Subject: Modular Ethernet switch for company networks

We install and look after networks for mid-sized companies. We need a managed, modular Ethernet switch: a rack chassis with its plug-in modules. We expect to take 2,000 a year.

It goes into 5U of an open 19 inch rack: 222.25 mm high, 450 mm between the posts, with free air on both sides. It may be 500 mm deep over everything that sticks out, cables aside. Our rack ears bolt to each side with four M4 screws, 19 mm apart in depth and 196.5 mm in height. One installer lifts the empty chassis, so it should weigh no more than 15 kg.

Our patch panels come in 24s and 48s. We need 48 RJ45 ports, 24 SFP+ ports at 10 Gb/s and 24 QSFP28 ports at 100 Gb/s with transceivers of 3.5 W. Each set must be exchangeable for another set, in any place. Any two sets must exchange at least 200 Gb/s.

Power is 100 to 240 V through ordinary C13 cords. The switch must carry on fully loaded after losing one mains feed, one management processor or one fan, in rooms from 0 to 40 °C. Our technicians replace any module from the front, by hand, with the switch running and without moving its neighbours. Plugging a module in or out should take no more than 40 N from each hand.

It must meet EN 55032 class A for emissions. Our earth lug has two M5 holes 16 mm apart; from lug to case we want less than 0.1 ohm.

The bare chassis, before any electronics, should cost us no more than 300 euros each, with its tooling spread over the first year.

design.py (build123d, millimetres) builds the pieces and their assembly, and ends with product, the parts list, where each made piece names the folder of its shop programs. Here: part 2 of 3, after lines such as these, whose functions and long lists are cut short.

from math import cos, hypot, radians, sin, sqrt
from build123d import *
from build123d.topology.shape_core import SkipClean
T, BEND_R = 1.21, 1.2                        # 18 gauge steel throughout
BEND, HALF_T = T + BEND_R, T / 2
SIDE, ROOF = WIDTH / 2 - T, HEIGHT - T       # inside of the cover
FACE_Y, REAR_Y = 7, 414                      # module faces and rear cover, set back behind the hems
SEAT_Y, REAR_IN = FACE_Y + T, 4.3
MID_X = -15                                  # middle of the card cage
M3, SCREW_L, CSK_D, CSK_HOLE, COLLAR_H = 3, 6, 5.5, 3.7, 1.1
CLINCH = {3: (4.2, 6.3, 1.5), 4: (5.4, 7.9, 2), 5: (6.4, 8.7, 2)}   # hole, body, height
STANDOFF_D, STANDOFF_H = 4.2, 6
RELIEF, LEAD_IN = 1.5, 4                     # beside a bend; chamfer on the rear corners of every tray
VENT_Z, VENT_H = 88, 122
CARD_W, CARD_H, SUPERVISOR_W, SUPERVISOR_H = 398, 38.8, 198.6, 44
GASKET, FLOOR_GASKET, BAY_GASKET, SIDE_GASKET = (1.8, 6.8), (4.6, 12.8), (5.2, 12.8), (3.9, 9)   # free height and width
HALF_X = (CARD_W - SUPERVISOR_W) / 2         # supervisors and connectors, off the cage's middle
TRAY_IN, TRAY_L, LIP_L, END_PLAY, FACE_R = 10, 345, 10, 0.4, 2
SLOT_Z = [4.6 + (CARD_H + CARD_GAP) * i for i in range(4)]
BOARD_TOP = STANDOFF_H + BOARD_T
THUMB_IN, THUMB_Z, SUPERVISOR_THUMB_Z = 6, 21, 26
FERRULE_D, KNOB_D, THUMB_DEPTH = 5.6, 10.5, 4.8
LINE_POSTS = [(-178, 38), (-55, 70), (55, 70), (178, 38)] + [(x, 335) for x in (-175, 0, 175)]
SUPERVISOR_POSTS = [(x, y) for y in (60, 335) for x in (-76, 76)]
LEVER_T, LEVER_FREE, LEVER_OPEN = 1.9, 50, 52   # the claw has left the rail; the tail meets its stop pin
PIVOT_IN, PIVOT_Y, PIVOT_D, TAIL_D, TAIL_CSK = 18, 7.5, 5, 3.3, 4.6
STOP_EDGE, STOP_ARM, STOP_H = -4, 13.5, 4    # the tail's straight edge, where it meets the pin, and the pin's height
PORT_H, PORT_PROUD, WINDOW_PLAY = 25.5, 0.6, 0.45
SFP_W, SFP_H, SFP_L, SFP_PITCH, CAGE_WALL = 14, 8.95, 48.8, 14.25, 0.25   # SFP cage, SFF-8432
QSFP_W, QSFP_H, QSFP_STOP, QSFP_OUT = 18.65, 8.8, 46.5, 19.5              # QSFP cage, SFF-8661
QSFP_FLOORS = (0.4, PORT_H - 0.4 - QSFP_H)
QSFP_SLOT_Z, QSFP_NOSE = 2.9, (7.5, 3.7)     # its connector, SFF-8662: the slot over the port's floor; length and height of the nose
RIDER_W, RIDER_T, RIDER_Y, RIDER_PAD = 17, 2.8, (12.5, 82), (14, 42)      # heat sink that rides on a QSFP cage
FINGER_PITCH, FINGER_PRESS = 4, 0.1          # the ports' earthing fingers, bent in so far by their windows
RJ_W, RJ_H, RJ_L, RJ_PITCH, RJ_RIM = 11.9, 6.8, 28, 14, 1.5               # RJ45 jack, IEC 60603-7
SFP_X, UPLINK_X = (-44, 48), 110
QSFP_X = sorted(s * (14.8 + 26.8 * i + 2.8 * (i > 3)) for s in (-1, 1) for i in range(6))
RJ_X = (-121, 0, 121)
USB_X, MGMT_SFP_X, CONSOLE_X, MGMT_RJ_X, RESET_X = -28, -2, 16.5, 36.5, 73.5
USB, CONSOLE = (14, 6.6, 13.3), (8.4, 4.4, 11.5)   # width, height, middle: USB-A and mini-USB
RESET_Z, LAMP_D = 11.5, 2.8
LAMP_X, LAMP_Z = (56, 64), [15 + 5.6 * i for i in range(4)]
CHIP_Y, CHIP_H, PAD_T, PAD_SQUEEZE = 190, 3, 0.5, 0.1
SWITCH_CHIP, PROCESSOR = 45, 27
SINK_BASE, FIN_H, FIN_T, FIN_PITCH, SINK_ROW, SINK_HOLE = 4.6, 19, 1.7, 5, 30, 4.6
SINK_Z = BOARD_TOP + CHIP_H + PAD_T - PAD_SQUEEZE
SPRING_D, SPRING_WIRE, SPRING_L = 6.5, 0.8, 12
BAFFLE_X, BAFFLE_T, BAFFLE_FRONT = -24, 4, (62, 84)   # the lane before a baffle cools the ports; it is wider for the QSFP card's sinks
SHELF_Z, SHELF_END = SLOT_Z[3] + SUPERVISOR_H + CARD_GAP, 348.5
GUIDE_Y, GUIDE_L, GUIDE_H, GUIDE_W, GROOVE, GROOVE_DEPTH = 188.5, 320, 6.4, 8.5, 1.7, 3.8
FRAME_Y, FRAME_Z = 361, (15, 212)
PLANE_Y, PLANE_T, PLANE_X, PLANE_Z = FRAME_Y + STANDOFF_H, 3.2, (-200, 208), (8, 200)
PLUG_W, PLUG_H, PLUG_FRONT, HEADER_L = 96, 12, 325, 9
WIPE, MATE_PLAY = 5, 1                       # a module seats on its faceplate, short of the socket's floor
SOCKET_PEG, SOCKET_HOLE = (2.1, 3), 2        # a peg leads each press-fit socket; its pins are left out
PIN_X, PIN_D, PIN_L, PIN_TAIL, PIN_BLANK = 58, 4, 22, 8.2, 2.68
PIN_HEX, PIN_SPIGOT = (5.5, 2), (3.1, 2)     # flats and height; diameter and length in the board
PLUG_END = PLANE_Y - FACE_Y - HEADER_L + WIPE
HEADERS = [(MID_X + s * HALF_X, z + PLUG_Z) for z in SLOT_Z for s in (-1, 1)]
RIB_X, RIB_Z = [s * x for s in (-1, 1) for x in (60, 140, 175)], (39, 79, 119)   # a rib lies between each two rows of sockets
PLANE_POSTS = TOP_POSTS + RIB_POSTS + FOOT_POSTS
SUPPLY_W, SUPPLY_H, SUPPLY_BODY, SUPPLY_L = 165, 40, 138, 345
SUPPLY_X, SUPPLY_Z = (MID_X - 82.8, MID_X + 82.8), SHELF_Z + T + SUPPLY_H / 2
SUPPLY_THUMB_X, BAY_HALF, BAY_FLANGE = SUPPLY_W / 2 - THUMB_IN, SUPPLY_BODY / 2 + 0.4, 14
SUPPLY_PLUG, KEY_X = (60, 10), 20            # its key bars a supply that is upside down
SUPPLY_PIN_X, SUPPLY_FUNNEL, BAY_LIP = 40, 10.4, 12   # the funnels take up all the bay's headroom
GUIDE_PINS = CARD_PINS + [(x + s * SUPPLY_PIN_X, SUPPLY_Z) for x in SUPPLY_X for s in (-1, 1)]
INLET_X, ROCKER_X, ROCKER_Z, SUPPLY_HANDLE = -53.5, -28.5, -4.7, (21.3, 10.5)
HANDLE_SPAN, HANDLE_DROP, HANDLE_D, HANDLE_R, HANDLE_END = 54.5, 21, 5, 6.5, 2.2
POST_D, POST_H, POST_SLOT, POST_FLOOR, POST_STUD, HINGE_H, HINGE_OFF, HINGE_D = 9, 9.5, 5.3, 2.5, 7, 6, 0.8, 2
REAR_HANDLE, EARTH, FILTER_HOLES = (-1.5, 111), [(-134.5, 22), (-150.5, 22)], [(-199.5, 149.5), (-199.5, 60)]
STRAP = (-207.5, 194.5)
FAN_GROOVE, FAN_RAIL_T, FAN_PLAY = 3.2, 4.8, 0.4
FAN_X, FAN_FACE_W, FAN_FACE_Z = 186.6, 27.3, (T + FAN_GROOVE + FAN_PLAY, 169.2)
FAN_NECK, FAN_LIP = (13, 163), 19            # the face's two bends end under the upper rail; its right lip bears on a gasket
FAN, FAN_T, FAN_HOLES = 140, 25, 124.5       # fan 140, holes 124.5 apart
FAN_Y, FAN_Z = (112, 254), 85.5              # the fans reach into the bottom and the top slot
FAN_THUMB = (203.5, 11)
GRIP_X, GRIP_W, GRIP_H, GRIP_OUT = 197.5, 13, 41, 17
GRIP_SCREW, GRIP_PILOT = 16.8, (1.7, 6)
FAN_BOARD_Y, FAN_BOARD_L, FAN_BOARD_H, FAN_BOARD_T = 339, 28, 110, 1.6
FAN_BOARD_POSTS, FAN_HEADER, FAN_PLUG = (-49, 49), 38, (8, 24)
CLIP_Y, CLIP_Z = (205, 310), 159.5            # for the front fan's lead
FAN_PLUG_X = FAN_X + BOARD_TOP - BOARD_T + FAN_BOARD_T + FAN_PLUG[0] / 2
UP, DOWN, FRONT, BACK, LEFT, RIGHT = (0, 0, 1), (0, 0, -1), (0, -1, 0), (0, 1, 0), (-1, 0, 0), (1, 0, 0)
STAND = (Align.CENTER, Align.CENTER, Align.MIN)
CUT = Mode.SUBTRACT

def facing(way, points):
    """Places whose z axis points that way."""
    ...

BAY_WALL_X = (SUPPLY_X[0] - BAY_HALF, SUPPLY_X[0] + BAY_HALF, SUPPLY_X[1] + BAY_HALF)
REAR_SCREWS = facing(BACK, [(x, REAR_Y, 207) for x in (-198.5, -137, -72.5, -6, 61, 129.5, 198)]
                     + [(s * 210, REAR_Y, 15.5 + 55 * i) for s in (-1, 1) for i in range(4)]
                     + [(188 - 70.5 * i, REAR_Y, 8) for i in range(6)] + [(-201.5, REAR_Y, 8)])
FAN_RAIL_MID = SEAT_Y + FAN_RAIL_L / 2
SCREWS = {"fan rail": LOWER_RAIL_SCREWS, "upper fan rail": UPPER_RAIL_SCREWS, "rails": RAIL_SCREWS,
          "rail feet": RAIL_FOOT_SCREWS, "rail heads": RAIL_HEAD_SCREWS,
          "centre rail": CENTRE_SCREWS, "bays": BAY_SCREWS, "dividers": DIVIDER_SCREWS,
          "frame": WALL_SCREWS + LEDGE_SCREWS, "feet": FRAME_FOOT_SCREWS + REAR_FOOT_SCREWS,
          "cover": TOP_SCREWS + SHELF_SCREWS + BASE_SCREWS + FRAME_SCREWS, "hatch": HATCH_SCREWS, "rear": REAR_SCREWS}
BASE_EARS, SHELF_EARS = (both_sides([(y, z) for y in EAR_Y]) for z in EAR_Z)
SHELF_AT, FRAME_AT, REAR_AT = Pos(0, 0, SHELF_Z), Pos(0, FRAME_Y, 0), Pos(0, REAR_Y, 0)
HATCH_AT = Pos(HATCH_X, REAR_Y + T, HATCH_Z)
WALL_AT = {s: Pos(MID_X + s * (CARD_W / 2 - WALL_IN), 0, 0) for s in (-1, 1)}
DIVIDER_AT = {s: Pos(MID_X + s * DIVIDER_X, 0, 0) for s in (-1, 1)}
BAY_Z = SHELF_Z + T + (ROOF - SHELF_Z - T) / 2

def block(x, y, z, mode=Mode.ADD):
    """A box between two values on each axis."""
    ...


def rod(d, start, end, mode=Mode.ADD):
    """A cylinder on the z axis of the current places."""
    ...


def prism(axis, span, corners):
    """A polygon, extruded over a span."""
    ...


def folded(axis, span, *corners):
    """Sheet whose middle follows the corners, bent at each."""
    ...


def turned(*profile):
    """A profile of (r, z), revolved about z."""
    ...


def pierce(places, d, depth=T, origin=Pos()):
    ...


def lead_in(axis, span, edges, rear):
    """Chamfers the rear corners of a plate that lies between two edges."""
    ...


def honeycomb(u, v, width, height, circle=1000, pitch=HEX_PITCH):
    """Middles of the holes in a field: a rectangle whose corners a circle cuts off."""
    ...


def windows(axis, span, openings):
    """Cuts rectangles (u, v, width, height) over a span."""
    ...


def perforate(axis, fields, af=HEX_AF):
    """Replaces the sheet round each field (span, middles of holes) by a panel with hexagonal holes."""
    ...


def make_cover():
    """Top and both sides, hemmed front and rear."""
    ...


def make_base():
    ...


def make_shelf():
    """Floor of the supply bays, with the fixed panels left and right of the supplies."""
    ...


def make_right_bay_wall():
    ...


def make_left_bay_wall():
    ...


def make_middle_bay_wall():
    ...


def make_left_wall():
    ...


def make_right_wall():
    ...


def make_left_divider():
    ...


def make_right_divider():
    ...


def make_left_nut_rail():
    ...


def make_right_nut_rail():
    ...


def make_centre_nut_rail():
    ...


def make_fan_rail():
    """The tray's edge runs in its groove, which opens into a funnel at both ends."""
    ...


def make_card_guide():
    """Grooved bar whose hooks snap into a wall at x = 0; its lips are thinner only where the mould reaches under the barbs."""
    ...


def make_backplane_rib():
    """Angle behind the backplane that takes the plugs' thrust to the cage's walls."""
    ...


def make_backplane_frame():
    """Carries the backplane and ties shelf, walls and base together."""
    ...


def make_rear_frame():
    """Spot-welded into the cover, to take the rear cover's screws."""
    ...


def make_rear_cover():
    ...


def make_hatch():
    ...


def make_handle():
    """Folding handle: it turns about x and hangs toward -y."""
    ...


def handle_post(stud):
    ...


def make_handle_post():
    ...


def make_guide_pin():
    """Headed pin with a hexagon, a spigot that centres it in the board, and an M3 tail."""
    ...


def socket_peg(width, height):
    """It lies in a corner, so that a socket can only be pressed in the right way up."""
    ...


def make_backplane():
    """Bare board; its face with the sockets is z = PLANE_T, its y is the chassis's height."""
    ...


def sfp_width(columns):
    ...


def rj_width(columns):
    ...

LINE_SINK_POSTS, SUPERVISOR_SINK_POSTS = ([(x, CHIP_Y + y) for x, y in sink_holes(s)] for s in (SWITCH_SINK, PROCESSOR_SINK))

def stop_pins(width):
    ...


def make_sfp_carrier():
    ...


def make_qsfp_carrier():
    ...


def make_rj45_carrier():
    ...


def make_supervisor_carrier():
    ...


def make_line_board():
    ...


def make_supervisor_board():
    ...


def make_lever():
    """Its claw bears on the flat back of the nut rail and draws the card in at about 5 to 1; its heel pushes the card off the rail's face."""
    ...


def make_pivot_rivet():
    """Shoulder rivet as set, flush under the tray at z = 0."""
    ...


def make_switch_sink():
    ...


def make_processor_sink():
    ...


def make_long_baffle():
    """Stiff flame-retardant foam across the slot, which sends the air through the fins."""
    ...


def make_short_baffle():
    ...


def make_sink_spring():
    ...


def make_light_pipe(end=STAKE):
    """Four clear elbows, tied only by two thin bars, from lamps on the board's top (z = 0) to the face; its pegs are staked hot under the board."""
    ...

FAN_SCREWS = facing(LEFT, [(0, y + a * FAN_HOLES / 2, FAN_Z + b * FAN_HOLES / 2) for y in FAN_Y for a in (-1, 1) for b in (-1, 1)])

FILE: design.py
def make_fan_tray():
    """Upright plate with two finger guards, and the face; x = 0 is the plate's left side. The plate runs back to the frame, so that no air returns round it."""
    (low, top), high, end = FAN_FACE_Z, SHELF_Z - FAN_GROOVE - FAN_PLAY, FRAME_Y - 1
    face, right, flat = FACE_Y + HALF_T, FAN_FACE_W - HALF_T, BEND + 0.7
    with BuildPart() as p:
        add(folded("z", (low, FAN_NECK[1]), (HALF_T, FAN_LIP), (HALF_T, face), (FAN_FACE_W / 2, face)))
        add(folded("z", FAN_NECK, (right, FAN_LIP), (right, face), (FAN_FACE_W / 2, face)))
        block((flat, FAN_FACE_W - flat), (FACE_Y, SEAT_Y), FAN_FACE_Z)
        block((flat, FAN_FACE_W), (FACE_Y, SEAT_Y), (low, FAN_NECK[0] - RELIEF))
        block((0, FAN_FACE_W), (FACE_Y, SEAT_Y), (FAN_NECK[1] + RELIEF, top))
        block((0, T), (FACE_Y + BEND + 2, end), (low, high))
        lead_in("x", (0, T), (low, high), end)
        perforate("x", [((0, T), honeycomb(y, FAN_Z, 126, 128, 66, pitch=10.5)) for y in FAN_Y], af=9)
        with Locations(*FAN_SCREWS):
            CounterSinkHole(2.6, 3.4, T, 90)
        pierce(facing(LEFT, [(0, FAN_BOARD_Y, VENT_Z + z) for z in FAN_BOARD_POSTS]), STANDOFF_D)
        pierce(facing(FRONT, [(FAN_THUMB[0] - FAN_X, FACE_Y, FAN_THUMB[1])]), FERRULE_D)
        pierce(facing(FRONT, [(GRIP_X - FAN_X, FACE_Y, VENT_Z + s * GRIP_SCREW) for s in (-1, 1)]), 2.5)
    return p.part


def make_grip():
    """Ribbed bow, dished on both sides; it stands on y = 0 and its two screws come from behind."""
    rib_angle, web = 3.4, 2.6
    with BuildPart() as p:
        for s in (-1, 1):
            for x, draft in ((0, 0), (s * GRIP_W / 2, 0.15)):
                out, half = GRIP_OUT - draft, GRIP_H / 2 - draft
                on_bow = lambda a, sunk=0: (-(out - sunk) * cos(radians(a)), (half - sunk) * sin(radians(a)))
                ribs = [on_bow(rib_angle * i, 0.7 * (i % 2)) for i in range(-16, 17)]
                with BuildSketch(Plane.YZ.offset(x)):
                    with BuildLine():
                        Polyline(*ribs)
                        ThreePointArc(ribs[-1], on_bow(72), (0, half))
                        Line((0, half), (0, -half))
                        ThreePointArc((0, -half), on_bow(-72), ribs[0])
                    make_face()
            loft(ruled=True)
            for x, rim in ((s * web / 2, 4.2), (s * GRIP_W / 2, 2.6)):
                with BuildSketch(Plane.YZ.offset(x)):
                    Ellipse(GRIP_OUT - rim, GRIP_H / 2 - rim - 1.8)
            loft(ruled=True, mode=CUT)
        pierce(facing(BACK, [(0, 0, s * GRIP_SCREW) for s in (-1, 1)]), *GRIP_PILOT)
    return p.part


def make_fan_board():
    with BuildPart() as p:
        Box(FAN_BOARD_L, FAN_BOARD_H, FAN_BOARD_T, align=STAND)
        pierce(facing(UP, [(0, y, FAN_BOARD_T) for y in FAN_BOARD_POSTS]), 3.2, FAN_BOARD_T)
    return p.part


# ================================================================ bought: fasteners
def cross_recess(z, size):
    for turn in (0, 90):
        add(prism("y", (-size / 10, size / 10), [(-size / 2, z), (size / 2, z), (size / 8, z - size / 2), (-size / 8, z - size / 2)]),
            rotation=(0, 0, turn), mode=CUT)


def flat_screw(d, head, height, length):
    """Its head is cut off short underneath, to lie within one sheet."""
    with BuildPart() as p:
        add(turned((0, 0), (head / 2, 0), (head / 2 - height, -height), (d / 2, -height), (d / 2, 0.3 - length), (d / 2 - 0.3, -length), (0, -length)))
        cross_recess(0, d)
    return p.part


def pan_screw(d, head, height, length):
    with BuildPart() as p:
        add(turned((0, height), (0.29 * head, height), (head / 2, 0.45 * height), (head / 2, 0), (d / 2, 0), (d / 2, -length), (0, -length)))
        cross_recess(height, d)
    return p.part


def ring(bore, d, height):
    return turned((bore / 2, 0), (d / 2, 0), (d / 2, height), (bore / 2, height))

def nut(d, flats, height, locking=0):
    """A lock nut is higher by the collar round its nylon ring."""
    with BuildPart() as p:
        with BuildSketch():
            RegularPolygon(flats / 2, 6, major_radius=False)
            Circle(d / 2, mode=CUT)
        extrude(amount=height)
        if locking:
            add(ring(d, flats - 0.4, height + locking))
    return p.part


def clinch_nut(d):
    hole, body, height = CLINCH[d]
    return turned((d / 2, -0.9), (hole / 2, -0.9), (hole / 2, 0), (body / 2, 0), (body / 2, height), (d / 2, height))


def make_ferrule():
    """Fixed half of a captive screw, pressed into a face at z = 0."""
    return turned((1.7, -T), (FERRULE_D / 2, -T), (FERRULE_D / 2, 0), (5.6, 0), (5.6, 0.6), (3.8, 1.2), (3.8, 4), (1.7, 4))


def make_captive_screw():
    r, top = KNOB_D / 2, 11.5
    with BuildPart() as p:
        add(turned((0, top), (3, top), (3.3, top - 0.6), (3.8, top - 0.6), (3.8, top), (r - 0.6, top), (r, top - 0.6), (r, 4),
                   (M3 / 2, 4), (M3 / 2, -T - THUMB_DEPTH), (0, -T - THUMB_DEPTH)))
        cross_recess(top, 4.6)
    return p.part


def make_sink_screw():
    """Shoulder screw: the shoulder clamps the board at z = 0, the head holds the spring."""
    top = SINK_Z - BOARD_TOP + SINK_BASE + SPRING_L
    with BuildPart() as p:
        add(turned((0, -7), (M3 / 2, -7), (M3 / 2, 0), (2.05, 0), (2.05, top), (3.5, top), (3.5, top + 2.5), (0, top + 2.5)))
        cross_recess(top + 2.5, M3)
    return p.part


def make_strap_socket():
    """4 mm banana socket with a hexagon head and an M6 body."""
    with BuildPart() as p:
        add(turned((2, 2.4), (3, 2.4), (3, -14), (0, -14), (0, -12), (2, -12)))
        add(nut(4, 8, 1.8))
    return p.part


# ================================================================ bought: ports, with the mouth at y = 0 and the board at z = 0
def arrow(x, z, s):
    """Triangular light window."""
    return prism("y", (0, 1), [(x - 1.1, z - s * 1.2), (x + 1.1, z - s * 1.2), (x, z + s * 1.2)])


def sfp_room():
    """Room of one SFP port, less its connector and latch; z = 0 is its floor."""
    with BuildPart() as p:
        block((-SFP_W / 2, SFP_W / 2), (0, SFP_L - CAGE_WALL), (0, SFP_H))
        block((-5.6, 5.6), (38.4, 47.6), (0, 5.4 - CAGE_WALL), CUT)
        block((-4.7, 4.7), (38.4, 44.4), (2.1, 3.4))
    return p.part


def sfp_cage(columns, rows):
    height = PORT_H if rows == 2 else SFP_H + 2 * CAGE_WALL
    xs = [(i - (columns - 1) / 2) * SFP_PITCH for i in range(columns)]
    floors = [Pos(0, 0, PORT_H - CAGE_WALL - SFP_H), Pos(0, 0, CAGE_WALL + SFP_H) * Rot(0, 180, 0)] if rows == 2 else [Pos(0, 0, CAGE_WALL)]
    with BuildPart() as p:
        block((-sfp_width(columns) / 2, sfp_width(columns) / 2), (0, SFP_L), (0, height))
        with Locations(*[Pos(x, 0, 0) * floor for x in xs for floor in floors]):
            add(sfp_room(), mode=CUT)
            block((-1.45, 1.45), (2, 5), (-0.7, 0), CUT)
        if rows == 2:
            add([arrow(x + s * 2, PORT_H / 2, -s) for x in xs for s in (-1, 1)], mode=CUT)
    return p.part


def qsfp_room():
    """Room of one QSFP port, less its stop tab and connector; z = 0 is its floor. The module's lower lip passes under the connector's nose."""
    half, face, (nose, nose_h) = QSFP_W / 2, QSFP_STOP - 2.9, QSFP_NOSE
    with BuildPart() as p:
        block((-half, half), (0, QSFP_STOP + 10.4), (0, QSFP_H))
        block((-5, 5), (QSFP_STOP, QSFP_STOP + 0.3), (QSFP_H - 1.4, QSFP_H), CUT)
        block((-9.1, 9.1), (face, face + 12.8), (0, QSFP_SLOT_Z + nose_h / 2), CUT)
        block((-9.1, 9.1), (face, face + nose), (0, QSFP_SLOT_Z - nose_h / 2))
        block((-8.3, 8.3), (face, face + 6.5), (QSFP_SLOT_Z - 0.6, QSFP_SLOT_Z + 0.6))
    return p.part


def make_latch_spring():
    """Flap on a QSFP port's right wall, about the port's middle; its tip catches the module's shoulder."""
    half, tip = QSFP_W / 2, QSFP_STOP - 29.9
    return prism("z", (-1.5, 1.5), [(half, tip - 6), (half, tip - 4.7), (half - 0.7, tip), (half - 0.9, tip)])


def make_qsfp_cage():
    """Between its two ports lie the lower module's fins, open to both sides and to the vents in the front."""
    gap = QSFP_FLOORS[1] - QSFP_FLOORS[0] - QSFP_H - 1
    with BuildPart() as p:
        block((-QSFP_OUT / 2, QSFP_OUT / 2), (0, QSFP_STOP + 11), (0, PORT_H))
        with Locations(*[(0, 0, z) for z in QSFP_FLOORS]):
            add(qsfp_room(), mode=CUT)
        add([arrow(s * 6.8, PORT_H / 2, -s) for s in (-1, 1)], mode=CUT)
        windows("y", (0, 4), [(2.4 * (i - 1.5), PORT_H / 2 + s * 0.9, 1.8, 1) for i in range(4) for s in (-1, 1)])
        windows("x", (-QSFP_OUT, QSFP_OUT), [(7, PORT_H / 2, 7, gap)] + [(12.5 + 3 * i, PORT_H / 2, 2.2, gap) for i in range(11)])
        block((-7, 7), RIDER_PAD, (QSFP_FLOORS[1] + QSFP_H, PORT_H), CUT)
    return p.part


def make_cage_sink():
    """Its pad lies on the upper module through the cage's roof; its fins hang behind the cage, in the air that crosses the card."""
    with BuildPart() as p:
        block((-RIDER_W / 2, RIDER_W / 2), RIDER_Y, (PORT_H, PORT_H + RIDER_T))
        block((-7, 7), RIDER_PAD, (QSFP_FLOORS[1] + QSFP_H, PORT_H))
        with Locations(*[(0, RIDER_Y[1] - 3.2 * i, 0) for i in range(8)]):
            block((-RIDER_W / 2, RIDER_W / 2), (-1, 0), (4, PORT_H))
    return p.part


def fingers(width, height=PORT_H, z=None):
    """Spring collar round a port; its fingers press on the bare edge of the faceplate's window."""
    rise, half_w, half_h = WINDOW_PLAY + FINGER_PRESS, width / 2, height / 2
    finger = prism("x", (-1.1, 1.1), [(0.1, 0), (2.4, 0), (1.5, rise), (0.9, rise)])
    row = lambda half: [FINGER_PITCH * i for i in range(-int(half / FINGER_PITCH - 0.3), int(half / FINGER_PITCH - 0.3) + 1)]
    middle = Pos(0, 0, z - BOARD_TOP if z else half_h)
    with BuildPart() as p:
        with Locations(middle):
            block((-half_w - 0.1, half_w + 0.1), (0.1, 2.4), (-half_h - 0.1, half_h + 0.1))
            block((-half_w, half_w), (0.1, 2.4), (-half_h, half_h), CUT)
        add([middle * Rot(0, turn, 0) * Pos(u, 0, out) * finger for turn, along, out in (
            (0, half_w, half_h), (90, half_h, half_w), (180, half_w, half_h), (270, half_h, half_w)) for u in row(along)])
    return p.part


def rj_room():
    """Room of one RJ45 jack, latch toward +z; z = 0 is the side of the contacts."""
    with BuildPart() as p:
        block((-RJ_W / 2, RJ_W / 2), (0, 8.9), (0, RJ_H))
        block((-3.15, 3.15), (0, 11), (RJ_H - 2.5, RJ_H + 1.5))
        block((-2.03, 2.03), (0, 11), (RJ_H, RJ_H + 3))
        block((-3.15, 3.15), (2.4, 11), (RJ_H, RJ_H + 3))
    return p.part


def rj_places(columns):
    return [Pos((i - (columns - 1) / 2) * RJ_PITCH, 0, PORT_H / 2) * Rot(0, turn, 0) * Pos(0, 0, 2) for i in range(columns) for turn in (0, 180)]


def make_rj_contacts():
    """The eight spring wires of one jack, 1.02 apart."""
    with BuildPart() as p:
        block((-4, 4), (0.8, 1.6), (0, 0.3))
        with GridLocations(1.02, 0, 8, 1):
            add(prism("x", (-0.23, 0.23), [(1.2, 0), (8.2, 2.7), (8.2, 3), (1.2, 0.3)]))
    return p.part


def rj_jack(columns):
    """Two rows of jacks: the moulded body, and the shield over its face, top and sides."""
    xs, half = [at.position.X for at in rj_places(columns)[::2]], rj_width(columns) / 2
    with BuildPart() as p:
        block((-half, half), (0, RJ_L), (0, PORT_H))
        with Locations(*rj_places(columns)):
            add(rj_room(), mode=CUT)
        if columns > 1:
            windows("y", (0, 0.5), [(x + s * 5, PORT_H - 1.9, 2.6, 1.6) for x in xs for s in (-1, 1)])
    with BuildPart() as inside:
        block((CAGE_WALL - half, half - CAGE_WALL), (CAGE_WALL, RJ_L), (0, PORT_H - CAGE_WALL))
    return p.part & inside.part, p.part - inside.part


def usb_socket(size, tongue, length):
    width, height, z = size
    z -= BOARD_TOP
    with BuildPart() as p:
        block((-width / 2, width / 2), (0, length), (z - height / 2, z + height / 2))
        block((-width / 2, width / 2), (3, length), (0, z))
        block((0.7 - width / 2, width / 2 - 0.7), (0, length - 2), (z + 0.7 - height / 2, z + height / 2 - 0.7), CUT)
        block((-tongue / 2, tongue / 2), (1, length), (z + 0.2, z + height / 3.5))
    return p.part


def make_reset_switch():
    with BuildPart() as p:
        block((-3.5, 3.5), (3.5, 8), (0, 6.5))
        with Locations(*facing(FRONT, [(0, 3.5, RESET_Z - BOARD_TOP)])):
            rod(2.4, 0, 2.5)
    return p.part


# ================================================================ bought: connectors, chips, fans, supplies
def make_card_plug():
    """Right-angle backplane connector with a guide hole at each end."""
    with BuildPart() as p:
        block((-PIN_X - 6, PIN_X + 6), (PLUG_FRONT, PLUG_END - WIPE - MATE_PLAY), (0, PLUG_H))
        block((-PLUG_W / 2, PLUG_W / 2), (PLUG_FRONT, PLUG_END), (0, PLUG_H))
        with Locations(*facing(BACK, [(s * PIN_X, PLUG_END - WIPE - MATE_PLAY, PLUG_H / 2) for s in (-1, 1)])):
            CounterSinkHole(PIN_D / 2 + 0.15, PIN_D / 2 + 1.2, 16, 90)
    return p.part


def header(width, height):
    """Shrouded socket for a plug of that section; it stands on z = 0."""
    with BuildPart() as p:
        Box(width + 4, height + 4, HEADER_L, align=STAND)
        with Locations((0, 0, HEADER_L - WIPE - MATE_PLAY)):
            Box(width + 0.4, height + 0.4, HEADER_L, align=STAND, mode=CUT)
        chamfer(p.faces().sort_by(Axis.Z)[-1].inner_wires()[0].edges(), 1.2)
        with Locations(socket_peg(width, height)):
            rod(SOCKET_PEG[0], 0, -SOCKET_PEG[1])
        chamfer(p.edges().sort_by(Axis.Z)[0], 0.6)
    return p.part


def make_supply_socket():
    top = SUPPLY_PLUG[1] / 2
    with BuildPart() as p:
        add(header(*SUPPLY_PLUG))
        block((KEY_X - 1, KEY_X + 1), (top - 2, top + 1), (0, HEADER_L - 1.2))
    return p.part


def slab(x, y, z):
    with BuildPart() as p:
        Box(x, y, z, align=STAND)
    return p.part


def gasket(length, size=GASKET):
    """Conductive fabric over foam, at its free height, along x. It is squeezed by about 30%, and both flanks are ramps that a sheet's edge rides up."""
    (height, width), front = size, BEND + 0.8
    return prism("x", (-length / 2, length / 2), [(front + u * width, v * height) for u, v in ((0, 0), (1, 0), (1, 0.55), (0.6, 1), (0.4, 1), (0, 0.55))])


def make_fan():
    """Frame, motor, and struts with guard rings; it blows along +z."""
    with BuildPart() as p:
        with BuildSketch():
            RectangleRounded(FAN, FAN, 6)
            Circle(FAN / 2 - 2, mode=CUT)
            with GridLocations(FAN_HOLES, FAN_HOLES, 2, 2):
                Circle(2.15, mode=CUT)
        extrude(amount=FAN_T)
        with BuildSketch(Plane.XY.offset(FAN_T - 3)):
            for r in range(59, 23, -9):
                Circle(r + 0.7)
                Circle(r - 0.7, mode=CUT)
            Circle(23)
            Rectangle(FAN - 2, 3)
            Rectangle(3, FAN - 2)
        extrude(amount=3)
        rod(8, 8, FAN_T)
    return p.part


def make_cable_clip():
    """Self-adhesive hook on the face x = 0, round a lead at x = 2.5, z = 0."""
    return prism("y", (-5, 5), [(0, -3), (5, -3), (5, 3), (3, 3), (3.8, 1), (3.8, -1.3), (1.2, -1.3), (1.2, 3), (0, 3)])


def make_fan_rotor():
    with BuildPart() as p:
        with PolarLocations(43, 7):
            Box(46, 24, 1.2, rotation=(40, 0, 0))
        rod(46, -10, 10)
        rod(8.1, -3, 10, CUT)
    return Pos(0, 0, 11) * p.part


def make_supply():
    """Sealed 850 W unit about the middle of its face, with grille and inlet; its rear plug floats, and has a funnel for a guide pin at each end."""
    half, hx, hz = SUPPLY_H / 2, *SUPPLY_HANDLE
    cells = [(hx + 5.1 * i, 5.9 * (j - 2.5 + i % 2 / 2)) for i in range(-7, 8) for j in range(6 - i % 2)]
    cells = [(x, z) for x, z in cells if all(hypot(x - hx - s * HANDLE_SPAN / 2, z - hz) > 8 for s in (-1, 1)) and (x > -8 or z < 5)]
    recess = [(8.15, -12.125), (8.15, 12.125), (-3.4, 12.125), (-8.15, 7.4), (-8.15, -7.4), (-3.4, -12.125)]   # IEC 60320 C14
    with BuildPart() as p:
        with BuildSketch(Plane.XZ):
            RectangleRounded(SUPPLY_W, SUPPLY_H + 1.4, 1.5)
        extrude(amount=-T)
        block((-SUPPLY_BODY / 2, SUPPLY_BODY / 2), (T, SUPPLY_L), (-half, half))
        block((-SUPPLY_PLUG[0] / 2, SUPPLY_PLUG[0] / 2), (SUPPLY_L, PLUG_END), (-SUPPLY_PLUG[1] / 2, SUPPLY_PLUG[1] / 2))
        block((KEY_X - 1.5, KEY_X + 1.5), (SUPPLY_L, PLUG_END), (SUPPLY_PLUG[1] / 2 - 2.5, half), CUT)
        with Locations(*facing(BACK, [(s * SUPPLY_PIN_X, PLUG_END - WIPE - MATE_PLAY, 0) for s in (-1, 1)])):
            Box(PLUG_H, PLUG_H, 6, align=(Align.CENTER, Align.CENTER, Align.MAX))
            CounterSinkHole(PIN_D / 2 + 0.15, SUPPLY_FUNNEL / 2, 16, 90)
        with BuildSketch(Plane.XZ):
            with Locations((INLET_X, 0)):
                RectangleRounded(22.5, 30.5, 1.5)
            with Locations((ROCKER_X, ROCKER_Z)):
                RectangleRounded(14.5, 20.5, 1)
        extrude(amount=3)
        add(prism("y", (-3, 14), [(INLET_X + x, z) for x, z in recess]), mode=CUT)
        for x, z, tip in ((2, 7, 2), (2, -7, 2), (-2, 0, -1)):   # live, neutral, and the longer earth pin
            block((INLET_X + x - 2, INLET_X + x + 2), (tip, 14), (z - 1, z + 1))
        block((ROCKER_X - 5, ROCKER_X + 5), (-3, 0), (ROCKER_Z - 7.5, ROCKER_Z + 7.5), CUT)
        add(prism("x", (ROCKER_X - 4.5, ROCKER_X + 4.5), [(0, ROCKER_Z - 7), (-5.5, ROCKER_Z - 7), (-3, ROCKER_Z), (-2.6, ROCKER_Z + 7), (0, ROCKER_Z + 7)]))
        with BuildSketch(Plane.XZ):
            with Locations(*cells):
                RegularPolygon(2.4, 6, major_radius=False)
        extrude(amount=-12, mode=CUT)
        pierce(facing(FRONT, [(s * SUPPLY_THUMB_X, 0, 0) for s in (-1, 1)]), FERRULE_D)
    return p.part


def make_supply_handle():
    """The supply's own handle, with its hinge pins."""
    with BuildPart() as p:
        add(make_handle())
        with Locations(*facing(RIGHT, [(s * HANDLE_SPAN / 2, 0, 0) for s in (-1, 1)])):
            rod(HINGE_D + 0.1, -2, 2)
            rod(HINGE_D - 0.06, -4.3, 4.3)
    return p.part


# ================================================================ the product
if __name__ == "__main__":
    # The five cards from the bottom up: place, width, face height, height of the captive screws, board posts, sink posts
    cards = [(Pos(MID_X, FACE_Y, z), CARD_W, CARD_H, THUMB_Z, LINE_POSTS, LINE_SINK_POSTS) for z in SLOT_Z[:3]] + [
        (Pos(MID_X + s * HALF_X, FACE_Y, SLOT_Z[3]), SUPERVISOR_W, SUPERVISOR_H, SUPERVISOR_THUMB_Z, SUPERVISOR_POSTS, SUPERVISOR_SINK_POSTS) for s in (-1, 1)]
    rj_card, qsfp_card, sfp_card, *supervisors = slots = [c[0] for c in cards]
    supplies = [Pos(x, FACE_Y, SUPPLY_Z) for x in SUPPLY_X]
    out, on_board = Rot(90, 0, 0), Pos(0, -PORT_PROUD, BOARD_TOP)
    qsfp_cages = [qsfp_card * Pos(x, 0, 0) * on_board for x in QSFP_X] + [sfp_card * Pos(UPLINK_X, 0, 0) * on_board]
    rj_blocks, sfp_blocks = ([at * Pos(x, 0, 0) * on_board for x in xs] for at, xs in ((rj_card, RJ_X), (sfp_card, SFP_X)))
    sfp_cages, rj_jacks, usb_sockets, consoles = ([at * Pos(x, 0, 0) * on_board for at in supervisors] for x in (MGMT_SFP_X, MGMT_RJ_X, USB_X, CONSOLE_X))
    tray_at, plane_at = Pos(FAN_X, 0, 0), Pos(0, PLANE_Y + PLANE_T, 0) * out
    on_plane = lambda x, z: Pos(x, PLANE_Y, z) * out
    fan_board_at = Plane((FAN_X + STANDOFF_H, FAN_BOARD_Y, VENT_Z), x_dir=BACK, z_dir=RIGHT).location
    fans = [Plane((FAN_X + T, y, FAN_Z), x_dir=BACK, z_dir=RIGHT).location for y in FAN_Y]
    pivots = [(at * Pos(s * (w / 2 - PIVOT_IN), PIVOT_Y, 0), s) for at, w, *_ in cards for s in (-1, 1)]
    thumbs = ([at * Pos(s * (w / 2 - THUMB_IN), 0, z) * out for at, w, _, z, *_ in cards for s in (-1, 1)]
              + [at * Pos(s * SUPPLY_THUMB_X, 0, 0) * out for at in supplies for s in (-1, 1)] + [Pos(FAN_THUMB[0], FACE_Y, FAN_THUMB[1]) * out])
    board_posts = [at * Pos(x, y, 0) for at, *_, posts, _ in cards for x, y in posts]
    sink_posts = [at * Pos(x, y, 0) for at, *_, posts in cards for x, y in posts]
    lever_stops = [at * Pos(x, y, 0) for at, w, *_ in cards for x, y in stop_pins(w)]
    fan_posts = [fan_board_at * Pos(0, y, -STANDOFF_H) for y in FAN_BOARD_POSTS]
    guides = [at * Pos(0, GUIDE_Y, z + HALF_T) * Rot(0, 0, turn) for at, zs, turn in (
        (WALL_AT[-1], SLOT_Z, 0), (WALL_AT[1], SLOT_Z, 180), (DIVIDER_AT[-1], SLOT_Z[3:], 180), (DIVIDER_AT[1], SLOT_Z[3:], 0)) for z in zs]
    rear_handle = Plane((REAR_HANDLE[0], REAR_Y, REAR_HANDLE[1]), x_dir=UP, z_dir=BACK).location
    supply_handles = [at * Pos(SUPPLY_HANDLE[0], 0, SUPPLY_HANDLE[1] + HINGE_OFF) * out for at in supplies]
    hinge, posts = Pos(0, -HINGE_OFF, HINGE_H), [Pos(s * HANDLE_SPAN / 2, 0, 0) for s in (-1, 1)]
    earth = facing(BACK, [(x, REAR_Y, z) for x, z in EARTH])
    strap = Pos(STRAP[0], FACE_Y, STRAP[1]) * out
    behind = lambda depth: Pos(0, 0, -depth) * Rot(180, 0, 0)

    screw, board_screw, standoff = flat_screw(M3, CSK_D, 1.1, SCREW_L), pan_screw(M3, 5.6, 2.4, 8), ring(M3, STANDOFF_D, STANDOFF_H)

    guide, fan_rail, pin, lever, rivet = make_card_guide(), make_fan_rail(), make_guide_pin(), make_lever(), make_pivot_rivet()
    ferrule, knob, sink_screw, spring = make_ferrule(), make_captive_screw(), make_sink_screw(), make_sink_spring()
    line_board, supervisor_board, supervisor_carrier = make_line_board(), make_supervisor_board(), make_supervisor_carrier()
    switch_sink, processor_sink, plug, light_pipe = make_switch_sink(), make_processor_sink(), make_card_plug(), make_light_pipe()
    qsfp_cage, sfp_block, supply, supply_handle = make_qsfp_cage(), sfp_cage(6, 2), make_supply(), make_supply_handle()
    (rj_block, rj_block_shield), (rj_pair, rj_pair_shield) = rj_jack(8), rj_jack(1)
    post, supply_post, fan, rotor = make_handle_post(), handle_post(0), make_fan(), make_fan_rotor()
    card_header, supply_header, latch = header(PLUG_W, PLUG_H), make_supply_socket(), make_latch_spring()
    rib, cage_sink, contacts, qsfp_fingers, rj_fingers = make_backplane_rib(), make_cage_sink(), make_rj_contacts(), fingers(QSFP_OUT), fingers(rj_width(8))
    card_seal, supervisor_seal = (w - 2 * TRAY_IN - 4 for w in (CARD_W, SUPERVISOR_W))
    tray_seal, side_seal = FAN_NECK[1] - 8, FAN_NECK[1] - 15

    assembly = Compound(children=[
        Pos() * make_base(),  # Base-1
        Pos() * make_cover(),  # Cover-1
        SHELF_AT * make_shelf(),  # Shelf-1
        Pos(BAY_WALL_X[0], 0, BAY_Z) * make_left_bay_wall(),  # Left bay wall-1
        Pos(BAY_WALL_X[1], 0, BAY_Z) * make_middle_bay_wall(),  # Middle bay wall-1
        Pos(BAY_WALL_X[2], 0, BAY_Z) * make_right_bay_wall(),  # Right bay wall-1
        WALL_AT[-1] * make_left_wall(),  # Left wall-1
        WALL_AT[1] * make_right_wall(),  # Right wall-1
        DIVIDER_AT[-1] * make_left_divider(),  # Left divider-1
        DIVIDER_AT[1] * make_right_divider(),  # Right divider-1
        WALL_AT[-1] * Pos(0, SEAT_Y, 0) * make_left_nut_rail(),  # Left nut rail-1
        WALL_AT[1] * Pos(0, SEAT_Y, 0) * make_right_nut_rail(),  # Right nut rail-1
        Pos(MID_X, SEAT_Y, 0) * make_centre_nut_rail(),  # Centre nut rail-1
        *[at * guide for at in guides],  # Card guide
        Pos(FAN_X, FAN_RAIL_MID, T) * fan_rail,  # Fan rail-1
        Pos(FAN_X, FAN_RAIL_MID, SHELF_Z) * Rot(180, 0, 0) * fan_rail,  # Fan rail-2
        FRAME_AT * make_backplane_frame(),  # Backplane frame-1
        REAR_AT * make_rear_frame(),  # Rear frame-1
        REAR_AT * make_rear_cover(),  # Rear cover-1
        HATCH_AT * make_hatch(),  # Hatch-1
        *[at * screw for places in SCREWS.values() for at in places],  # Chassis screw
        *[at * behind(2 * T) * clinch_nut(4) for at in BASE_EARS + SHELF_EARS],  # Ear nut
        *[at * behind(2 * T) * clinch_nut(3) for at in thumbs[10:14] + REAR_SCREWS[-1:]],  # Clinch nut
        *[at * behind(T) * clinch_nut(5) for at in earth],  # Earth nut
        *[at * ring(5.3, 10, 1) for at in earth],  # Earth washer
        *[at * Pos(0, 0, 1) * pan_screw(5, 9.5, 3.7, 8) for at in earth],  # Earth screw
        strap * make_strap_socket(),  # Wrist strap socket-1
        strap * behind(T) * ring(6.4, 11, 1),  # Socket washer-1
        strap * behind(T + 1) * nut(6, 10, 3),  # Socket nut-1
        *[rear_handle * at * post for at in posts],  # Handle post
        *[rear_handle * at * behind(T) * nut(4, 7, 3.2, 1.8) for at in posts],  # Post nut
        *[rear_handle * at * hinge * Rot(0, 90, 0) * Pos(0, 0, -4) * turned((0, 0), (1, 0), (1, 8), (0, 8)) for at in posts],  # Hinge pin
        rear_handle * hinge * make_handle(),  # Rear handle-1
        plane_at * make_backplane(),  # Backplane-1
        *[Pos(MID_X, PLANE_Y + PLANE_T, z) * rib for z in RIB_Z],  # Backplane rib
        *[on_plane(x, z) * card_header for x, z in HEADERS],  # Card socket
        *[on_plane(x, SUPPLY_Z) * supply_header for x in SUPPLY_X],  # Supply socket
        on_plane(FAN_PLUG_X, VENT_Z) * header(*FAN_PLUG),  # Fan socket-1
        *[on_plane(x, z) * pin for x, z in GUIDE_PINS],  # Guide pin
        *[on_plane(x, z) * behind(PLANE_T) * nut(M3, 5.5, 2.4, 1.6) for x, z in GUIDE_PINS],  # Pin nut
        *[at * standoff for at in board_posts + sink_posts + fan_posts + facing(BACK, [(x, FRAME_Y, z) for x, z in PLANE_POSTS])],  # Standoff
        *[at * Pos(0, 0, BOARD_TOP) * board_screw for at in board_posts],  # Board screw
        *[at * board_screw for at in facing(BACK, [(x, PLANE_Y + PLANE_T + T * (z in RIB_Z), z) for x, z in PLANE_POSTS])],  # Board screw
        rj_card * make_rj45_carrier(),  # RJ45 carrier-1
        qsfp_card * make_qsfp_carrier(),  # QSFP carrier-1
        sfp_card * make_sfp_carrier(),  # SFP carrier-1
        *[at * supervisor_carrier for at in supervisors],  # Supervisor carrier
        rj_card * Pos(0, 0, STANDOFF_H) * line_board,  # RJ45 board-1
        qsfp_card * Pos(0, 0, STANDOFF_H) * line_board,  # QSFP board-1
        sfp_card * Pos(0, 0, STANDOFF_H) * line_board,  # SFP board-1
        *[at * Pos(0, 0, STANDOFF_H) * supervisor_board for at in supervisors],  # Supervisor board
        *[at * Pos(0, 0, T + LEVER_T / 2) * Rot(0, 90 - 90 * s, 0) * lever for at, s in pivots],  # Lever
        *[at * Pos(0, 0, T + LEVER_T + 0.1) * ring(5.3, 10, 0.5) for at, _ in pivots],  # Wave washer
        *[at * rivet for at, _ in pivots],  # Pivot rivet
        *[at * ring(M3, STANDOFF_D, STOP_H) for at in lever_stops],  # Stop pin
        *[at * ferrule for at in thumbs],  # Ferrule
        *[at * knob for at in thumbs],  # Captive screw
        Pos(MID_X, FACE_Y, T) * gasket(card_seal, FLOOR_GASKET),  # Floor gasket-1
        *[at * Pos(0, 0, CARD_H) * gasket(card_seal) for at in slots[:3]],  # Card gasket
        *[at * Pos(0, 0, SUPERVISOR_H) * gasket(supervisor_seal) for at in supervisors],  # Supervisor gasket
        *[Pos(x, FACE_Y, ROOF) * Rot(0, 180, 0) * gasket(SUPPLY_BODY - 2, BAY_GASKET) for x in SUPPLY_X],  # Bay gasket
        Pos(FAN_X, FACE_Y, FAN_NECK[1] - tray_seal / 2) * Rot(0, -90, 0) * gasket(tray_seal),  # Tray gasket-1
        Pos(SIDE, FACE_Y, FAN_NECK[1] - side_seal / 2) * Rot(0, -90, 0) * gasket(side_seal, SIDE_GASKET),  # Side gasket-1
        *[Pos(x, FACE_Y, z - PLUG_H / 2) * plug for x, z in HEADERS],  # Card plug
        *[at * Pos(0, CHIP_Y, BOARD_TOP) * slab(SWITCH_CHIP, SWITCH_CHIP, CHIP_H) for at in slots[:3]],  # Switch chip
        *[at * Pos(0, CHIP_Y, SINK_Z - PAD_T) * slab(SWITCH_CHIP, SWITCH_CHIP, PAD_T) for at in slots[:3]],  # Switch pad
        *[at * Pos(0, CHIP_Y, SINK_Z) * switch_sink for at in slots[:3]],  # Switch heat sink
        *[at * Pos(BAFFLE_X, 0, 0) * make_long_baffle() for at in (rj_card, sfp_card)],  # Long baffle
        qsfp_card * Pos(BAFFLE_X, 0, 0) * make_short_baffle(),  # Short baffle-1
        *[at * Pos(0, CHIP_Y, BOARD_TOP) * slab(PROCESSOR, PROCESSOR, CHIP_H) for at in supervisors],  # Processor
        *[at * Pos(0, CHIP_Y, SINK_Z - PAD_T) * slab(PROCESSOR, PROCESSOR, PAD_T) for at in supervisors],  # Processor pad
        *[at * Pos(0, CHIP_Y, SINK_Z) * processor_sink for at in supervisors],  # Processor heat sink
        *[at * Pos(0, 0, SINK_Z + SINK_BASE) * spring for at in sink_posts],  # Sink spring
        *[at * Pos(0, 0, BOARD_TOP) * sink_screw for at in sink_posts],  # Sink screw
        *[at * rj_block for at in rj_blocks],  # RJ45 block
        *[at * rj_block_shield for at in rj_blocks],  # Block shield
        *[at * jack * contacts for at in rj_blocks for jack in rj_places(8)],  # Block contacts
        *[at * rj_fingers for at in rj_blocks],  # RJ45 block fingers
        *[at * qsfp_cage for at in qsfp_cages],  # QSFP cage
        *[at * qsfp_fingers for at in qsfp_cages],  # QSFP cage fingers
        *[at * cage_sink for at in qsfp_cages],  # Cage heat sink
        *[at * Pos(0, 0, z + QSFP_H / 2) * Rot(0, turn, 0) * latch for at in qsfp_cages for z in QSFP_FLOORS for turn in (0, 180)],  # Latch spring
        *[at * sfp_block for at in sfp_blocks],  # SFP block
        *[at * fingers(sfp_width(6)) for at in sfp_blocks],  # SFP block fingers
        *[at * sfp_cage(1, 1) for at in sfp_cages],  # SFP cage
        *[at * fingers(sfp_width(1), SFP_H + 2 * CAGE_WALL) for at in sfp_cages],  # SFP cage fingers
        *[at * rj_pair for at in rj_jacks],  # RJ45 jack
        *[at * rj_pair_shield for at in rj_jacks],  # Jack shield
        *[at * jack * contacts for at in rj_jacks for jack in rj_places(1)],  # Jack contacts
        *[at * fingers(rj_width(1)) for at in rj_jacks],  # RJ45 jack fingers
        *[at * usb_socket(USB, 11, 14) for at in usb_sockets],  # USB socket
        *[at * fingers(*USB) for at in usb_sockets],  # USB socket fingers
        *[at * usb_socket(CONSOLE, 5, 9) for at in consoles],  # Console socket
        *[at * fingers(*CONSOLE) for at in consoles],  # Console socket fingers
        *[at * Pos(RESET_X, 0, BOARD_TOP) * make_reset_switch() for at in supervisors],  # Reset switch
        *[at * Pos(x, 0, BOARD_TOP) * light_pipe for at in supervisors for x in LAMP_X],  # Light pipe
        *[at * supply for at in supplies],  # Supply
        *[at * Pos(ROCKER_X + 0.5, 0, 13) * out * turned((0, 0), (2.8, 0), (2.8, 0.6), (1.5, 1.5), (0, 1.7)) for at in supplies],  # Supply lamp
        *[at * Pos(-75, 0, s * 12) * out * turned((0, 0), (1.9, 0), (1.9, 5.5), (1.4, 6), (0, 6)) for at in supplies for s in (-1, 1)],  # Cord clip post
        *[at * side * supply_post for at in supply_handles for side in posts],  # Supply handle post
        *[at * hinge * supply_handle for at in supply_handles],  # Supply handle
        tray_at * make_fan_tray(),  # Fan tray-1
        Pos(GRIP_X, FACE_Y, VENT_Z) * make_grip(),  # Grip-1
        *[at * pan_screw(2.2, 4.2, 1.8, 6.5) for at in facing(BACK, [(GRIP_X, SEAT_Y, VENT_Z + s * GRIP_SCREW) for s in (-1, 1)])],  # Grip screw
        *[at * fan for at in fans],  # Fan
        *[at * rotor for at in fans],  # Fan rotor
        *[tray_at * at * flat_screw(4.8, 6.8, 0.9, 10) for at in FAN_SCREWS],  # Fan screw
        *[Pos(FAN_X + T, y, CLIP_Z) * make_cable_clip() for y in CLIP_Y],  # Cable clip
        fan_board_at * make_fan_board(),  # Fan board-1
        *[at * Pos(0, 0, STANDOFF_H + FAN_BOARD_T) * pan_screw(M3, 5.6, 2.4, 6) for at in fan_posts],  # Fan board screw
        fan_board_at * Pos(FACE_Y + PLUG_END - FAN_BOARD_Y - 10, 0, FAN_BOARD_T) * slab(20, *FAN_PLUG[::-1]),  # Fan plug-1
    ])

    # ---- What the pieces are
    def made(material, finish, *names):
        return {n: {"folder": n.lower().replace(" ", "_"), "material": material, "finish": finish} for n in names}

    def bought(name, finish, material, grams, **more):
        return {"bought": name, "finish": finish, "material": material, "grams": grams, **more}

    def thread(d, pitch, start, end):
        return [{"male": True, "d": d, "pitch": pitch, "from": [0, 0, start], "to": [0, 0, end]}]

    BLACK, SUPPLY = "#2b2b2e paint", "sealed power supply 100-240 V to 12 V 850 W with fuse, switch, fan and 80 A drawer plug, float 1"
    CAPTIVE, FAN_NAME = "self-clinching captive panel screw M3, spring-loaded", "fan 140 x 25 12 V 18 W 190 CFM 200 Pa, with outlet guard"
    JACKS, JACK, CAGE = "RJ45 jack 2 x 8 with magnetics and lights", "RJ45 jack 2 x 1 with magnetics", "QSFP28 cage 2 x 1 with connector, light pipes and riding heat sinks"
    shielded = lambda name, grams: bought(name, "nickel", "nickel silver", grams, inside="black plastic")
    plastic = lambda name, grams: bought(name, "black plastic", "PBT-GF30 V0", grams)
    pieces = {
        **made("steel DC01", BLACK, "Base", "Cover", "Rear frame"),   # hemmed or welded, then zinc plated under the powder
        **made("galvanised steel DX51D", BLACK, "Shelf", "Rear cover", "Hatch", "Fan tray",
               "RJ45 carrier", "QSFP carrier", "SFP carrier", "Supervisor carrier"),
        **made("galvanised steel DX51D", "zinc steel", "Left bay wall", "Middle bay wall", "Right bay wall", "Left wall", "Right wall",
               "Left divider", "Right divider", "Backplane frame", "Backplane rib"),
        **made("aluminium 6063-T6", "aluminium", "Left nut rail", "Right nut rail", "Centre nut rail", "Fan rail", "Switch heat sink", "Processor heat sink"),

        **made("FR4", "green plastic", "Backplane", "RJ45 board", "QSFP board", "SFP board", "Supervisor board", "Fan board"),
        **made("PC V0", "black plastic", "Card guide"), **made("PC-ABS V0", "black plastic", "Grip"), **made("PC", "clear", "Light pipe"),
        **made("foam", "black rubber", "Long baffle", "Short baffle"),
        **made("stainless steel 304", "stainless steel", "Lever", "Rear handle", "Sink spring"),
        **made("cold-heading steel C10C", "nickel", "Guide pin", "Pivot rivet"), **made("brass C360", "nickel", "Handle post"),
        "Chassis screw": bought("undercut countersunk screw M3x6, head 5.5 x 1.1, thread lock", "blackened steel", "steel", 0.4, threads=thread(M3, 0.5, -1.1, -SCREW_L)),
        "Fan screw": bought("countersunk fan screw 4.8x10", "zinc steel", "steel", 1.3, threads=thread(4.8, -1.6, -1, -10)),
        "Sink screw": bought("shoulder screw M3, shoulder 4.1 x 20, thread lock", "nickel", "steel", 3, threads=thread(M3, 0.5, 0, -7)),
        "Captive screw": bought(CAPTIVE, "black plastic", "steel", 4, threads=thread(M3, 0.5, -T, -T - THUMB_DEPTH)),
        "Ferrule": bought(CAPTIVE, "nickel", "steel", 1.5),
        "Wrist strap socket": bought("uninsulated banana socket 4 mm, M6", "nickel", "brass", 3, threads=thread(6, 1, 0, -14)),
        # Toothed washers on unpainted zinc bond the earth lug and the wrist strap's socket to the case
        "Earth washer": bought("toothed washer DIN 6798 A M5", "zinc steel", "steel", 0.3),
        "Socket washer": bought("toothed washer DIN 6798 A M6", "zinc steel", "steel", 0.4),
        **{n: {"bought": b} for n, b in {
            "Ear nut": "CLINCH M4", "Clinch nut": "CLINCH M3", "Earth nut": "CLINCH M5", "Earth screw": "ISO7045 M5x8",
            "Socket nut": "ISO4035 M6", "Post nut": "ISO10511 M4", "Pin nut": "ISO10511 M3", "Hinge pin": "ISO2338 2x8", "Standoff": "STANDOFF M3x6",
            "Stop pin": "STANDOFF M3x4", "Board screw": "ISO7045 M3x8, thread lock", "Fan board screw": "ISO7045 M3x6, thread lock",
            "Grip screw": "TAPPING 2.2x6.5", "Wave washer": "DIN137 M5"}.items()},
        "Card socket": plastic("press-fit backplane connector socket, power and signal, earth pins first, sense pin last", 20),
        "Card plug": plastic("right-angle backplane connector plug, power and signal, with guide holes", 45),
        "Supply socket": plastic("press-fit blind-mate power connector socket 80 A", 18),
        "Fan socket": plastic("press-fit blind-mate connector socket 8 pins 10 A", 4), "Fan plug": plastic("right-angle blind-mate connector plug 8 pins 10 A", 5),
        "Switch chip": bought("Ethernet switch chip BGA 45 x 45, 90 W", "nickel", "copper", 25),
        "Processor": bought("processor BGA 27 x 27, 18 W", "nickel", "copper", 8),
        "Switch pad": bought("thermal pad 45 x 45 x 0.5, 6 W/mK", "grey rubber", "silicone", 3),
        "Processor pad": bought("thermal pad 27 x 27 x 0.5, 6 W/mK", "grey rubber", "silicone", 1),
        **{f"{n} gasket": bought(f"conductive EMI gasket, fabric over foam, {size}", "nickel", "foam", g) for n, size, g in (
            ("Card", "1.8 high, 374 long", 3), ("Supervisor", "1.8 high, 175 long", 1.5), ("Floor", "4.6 high, 374 long", 6),
            ("Bay", "5.2 high, 136 long", 2.5), ("Tray", "1.8 high, 155 long", 1.3), ("Side", "3.9 high, 148 long", 2))},
        "RJ45 block": plastic(JACKS, 95), "Block shield": bought(JACKS, "nickel", "nickel silver", 12),
        "RJ45 jack": plastic(JACK, 13), "Jack shield": bought(JACK, "nickel", "nickel silver", 3),
        **{f"{n} contacts": bought(unit, "brass", "phosphor bronze", 0.08, flexible=True) for n, unit in (("Block", JACKS), ("Jack", JACK))},
        "QSFP cage": shielded(CAGE, 28), "Latch spring": bought(CAGE, "nickel", "nickel silver", 0.03, flexible=True),
        "Cage heat sink": bought(CAGE, "aluminium", "aluminium", 17),
        "SFP block": shielded("SFP+ cage 2 x 6 with connectors and light pipes", 105), "SFP cage": shielded("SFP cage with connector", 6),
        "USB socket": shielded("USB-A socket", 2), "Console socket": shielded("mini-USB socket", 1),
        "Reset switch": plastic("right-angle tactile switch", 0.5),
        "Supply": bought(SUPPLY, "#38383b paint", "steel", 1750, inside="black plastic"), "Supply lamp": bought(SUPPLY, "clear", "PC", 0.2),
        **{n: bought(SUPPLY, "chrome", "steel", g) for n, g in (("Cord clip post", 0.5), ("Supply handle post", 3), ("Supply handle", 14))},
        "Fan": plastic(FAN_NAME, 210), "Fan rotor": plastic(FAN_NAME, 80),
        "Cable clip": bought("self-adhesive cable clip 10 x 6", "black plastic", "PA6 V0", 0.3),
    }
    PORTS = {"RJ45 block": 1.4, "QSFP cage": 0.4, "SFP block": 1.1, "SFP cage": 0.2, "RJ45 jack": 0.4, "USB socket": 0.2, "Console socket": 0.1}   # grams of their fingers
    pieces |= {f"{n} fingers": bought(pieces[n]["bought"], "nickel", "phosphor bronze", g, flexible=True) for n, g in PORTS.items()}
    pieces["Pivot rivet"]["set"] = pieces["Light pipe"]["set"] = True
    pieces["Guide pin"]["threads"], pieces["Handle post"]["threads"] = thread(M3, 0.5, -PIN_SPIGOT[1] - 1, -PIN_TAIL), thread(4, 0.7, -1.3, -POST_STUD)

    def copies(name, count, start=0):
        return [f"{name}-{start + i + 1}" for i in range(count)]

    def share(name, counts, i):
        """The copies of a piece that the i-th unit has."""
        return copies(name, counts[i], sum(counts[:i]))

    def screws(key):
        return share("Chassis screw", [len(places) for places in SCREWS.values()], list(SCREWS).index(key))

    def put(names, way, travel=25):
        return {"put": [names] if isinstance(names, str) else names, "from": way, "travel": travel}

    def drive(key):
        """One step for each side from which these screws go in."""
        ways = [tuple(round(c) for c in Plane(at).z_dir) for at in SCREWS[key]]
        return [put([n for n, w in zip(screws(key), ways) if w == way], way, 8) for way in dict.fromkeys(ways)]

    def group(name, *steps):
        return {"group": name, "steps": list(steps)}

    def captive(i, body="chassis"):
        """Joint of the i-th captive screw."""
        # Each runs in a thread of the chassis and, once undone, leaves with its module; a joint names only one of the two
        bodies[f"screw {i + 1}"] = [f"Captive screw-{i + 1}"]
        joints.append({"name": f"screw {i + 1}", "type": "screw", "on": body, "moves": f"screw {i + 1}", "at": tuple(thumbs[i].position),
                       "axis": FRONT, "pitch": 0.5, "range": [0, UNDONE], "comes_out": True})
        return put([f"Ferrule-{i + 1}", f"Captive screw-{i + 1}"], FRONT)

    def slide(body, numbers, levers=False):
        """A module comes out once its captive screws are undone and its levers have swung."""
        joints.append({"name": body, "type": "slide", "on": "chassis", "moves": body, "at": (0, FACE_Y, 0), "axis": FRONT, "range": [0, PULL],
                       "comes_out": True, "after": {f"screw {i + 1}": UNDONE for i in numbers} | {f"lever {i + 1}": LEVER_FREE for i in numbers if levers}})

    UNDONE, PULL = 3600, 365
    bodies, joints, stops, springs, modules = {"chassis": []}, [], [], [], []
    # The welds are spot welds. Clinch nuts, standoffs and ferrules hold by the sheet that the press squeezes into their grooves
    joins = ([["Rear frame-1", "Cover-1", "weld"], ["Floor gasket-1", "Base-1", "glue"]]
             + [[n, "Cover-1", "glue"] for n in copies("Bay gasket", 2) + ["Side gasket-1"]]
             + [[g, w, "snap"] for g, w in zip(copies("Card guide", 10), ["Left wall-1"] * 4 + ["Right wall-1"] * 4 + ["Left divider-1", "Right divider-1"])]
             + [[n, w, "press"] for n, w in zip(copies("Ear nut", 8), ["Base-1"] * 4 + ["Shelf-1"] * 4)]
             + [[n, w, "press"] for n, w in zip(copies("Clinch nut", 5), ["Left bay wall-1"] + ["Middle bay wall-1"] * 2 + ["Right bay wall-1", "Rear frame-1"])]
             + [[n, "Rear cover-1", "press"] for n in copies("Earth nut", 2)]
             + [[f"Hinge pin-{i}", f"Handle post-{i}", "press"] for i in (1, 2)]
             + [[n, "Backplane-1", "press"] for n in copies("Card socket", 8) + copies("Supply socket", 2) + ["Fan socket-1"]])

    # ---- Cards
    board_counts, sink_counts = [len(c[4]) for c in cards], [len(c[5]) for c in cards]
    card_names = ["RJ45 card", "QSFP card", "SFP card", "supervisor 1", "supervisor 2"]
    card_ports = [copies("RJ45 block", 3) + copies("Block shield", 3), copies("QSFP cage", 12), ["QSFP cage-13"] + copies("SFP block", 2)] + [
        [f"{n}-{i}" for n in ("SFP cage", "RJ45 jack", "Jack shield", "USB socket", "Console socket", "Reset switch")] for i in (1, 2)]
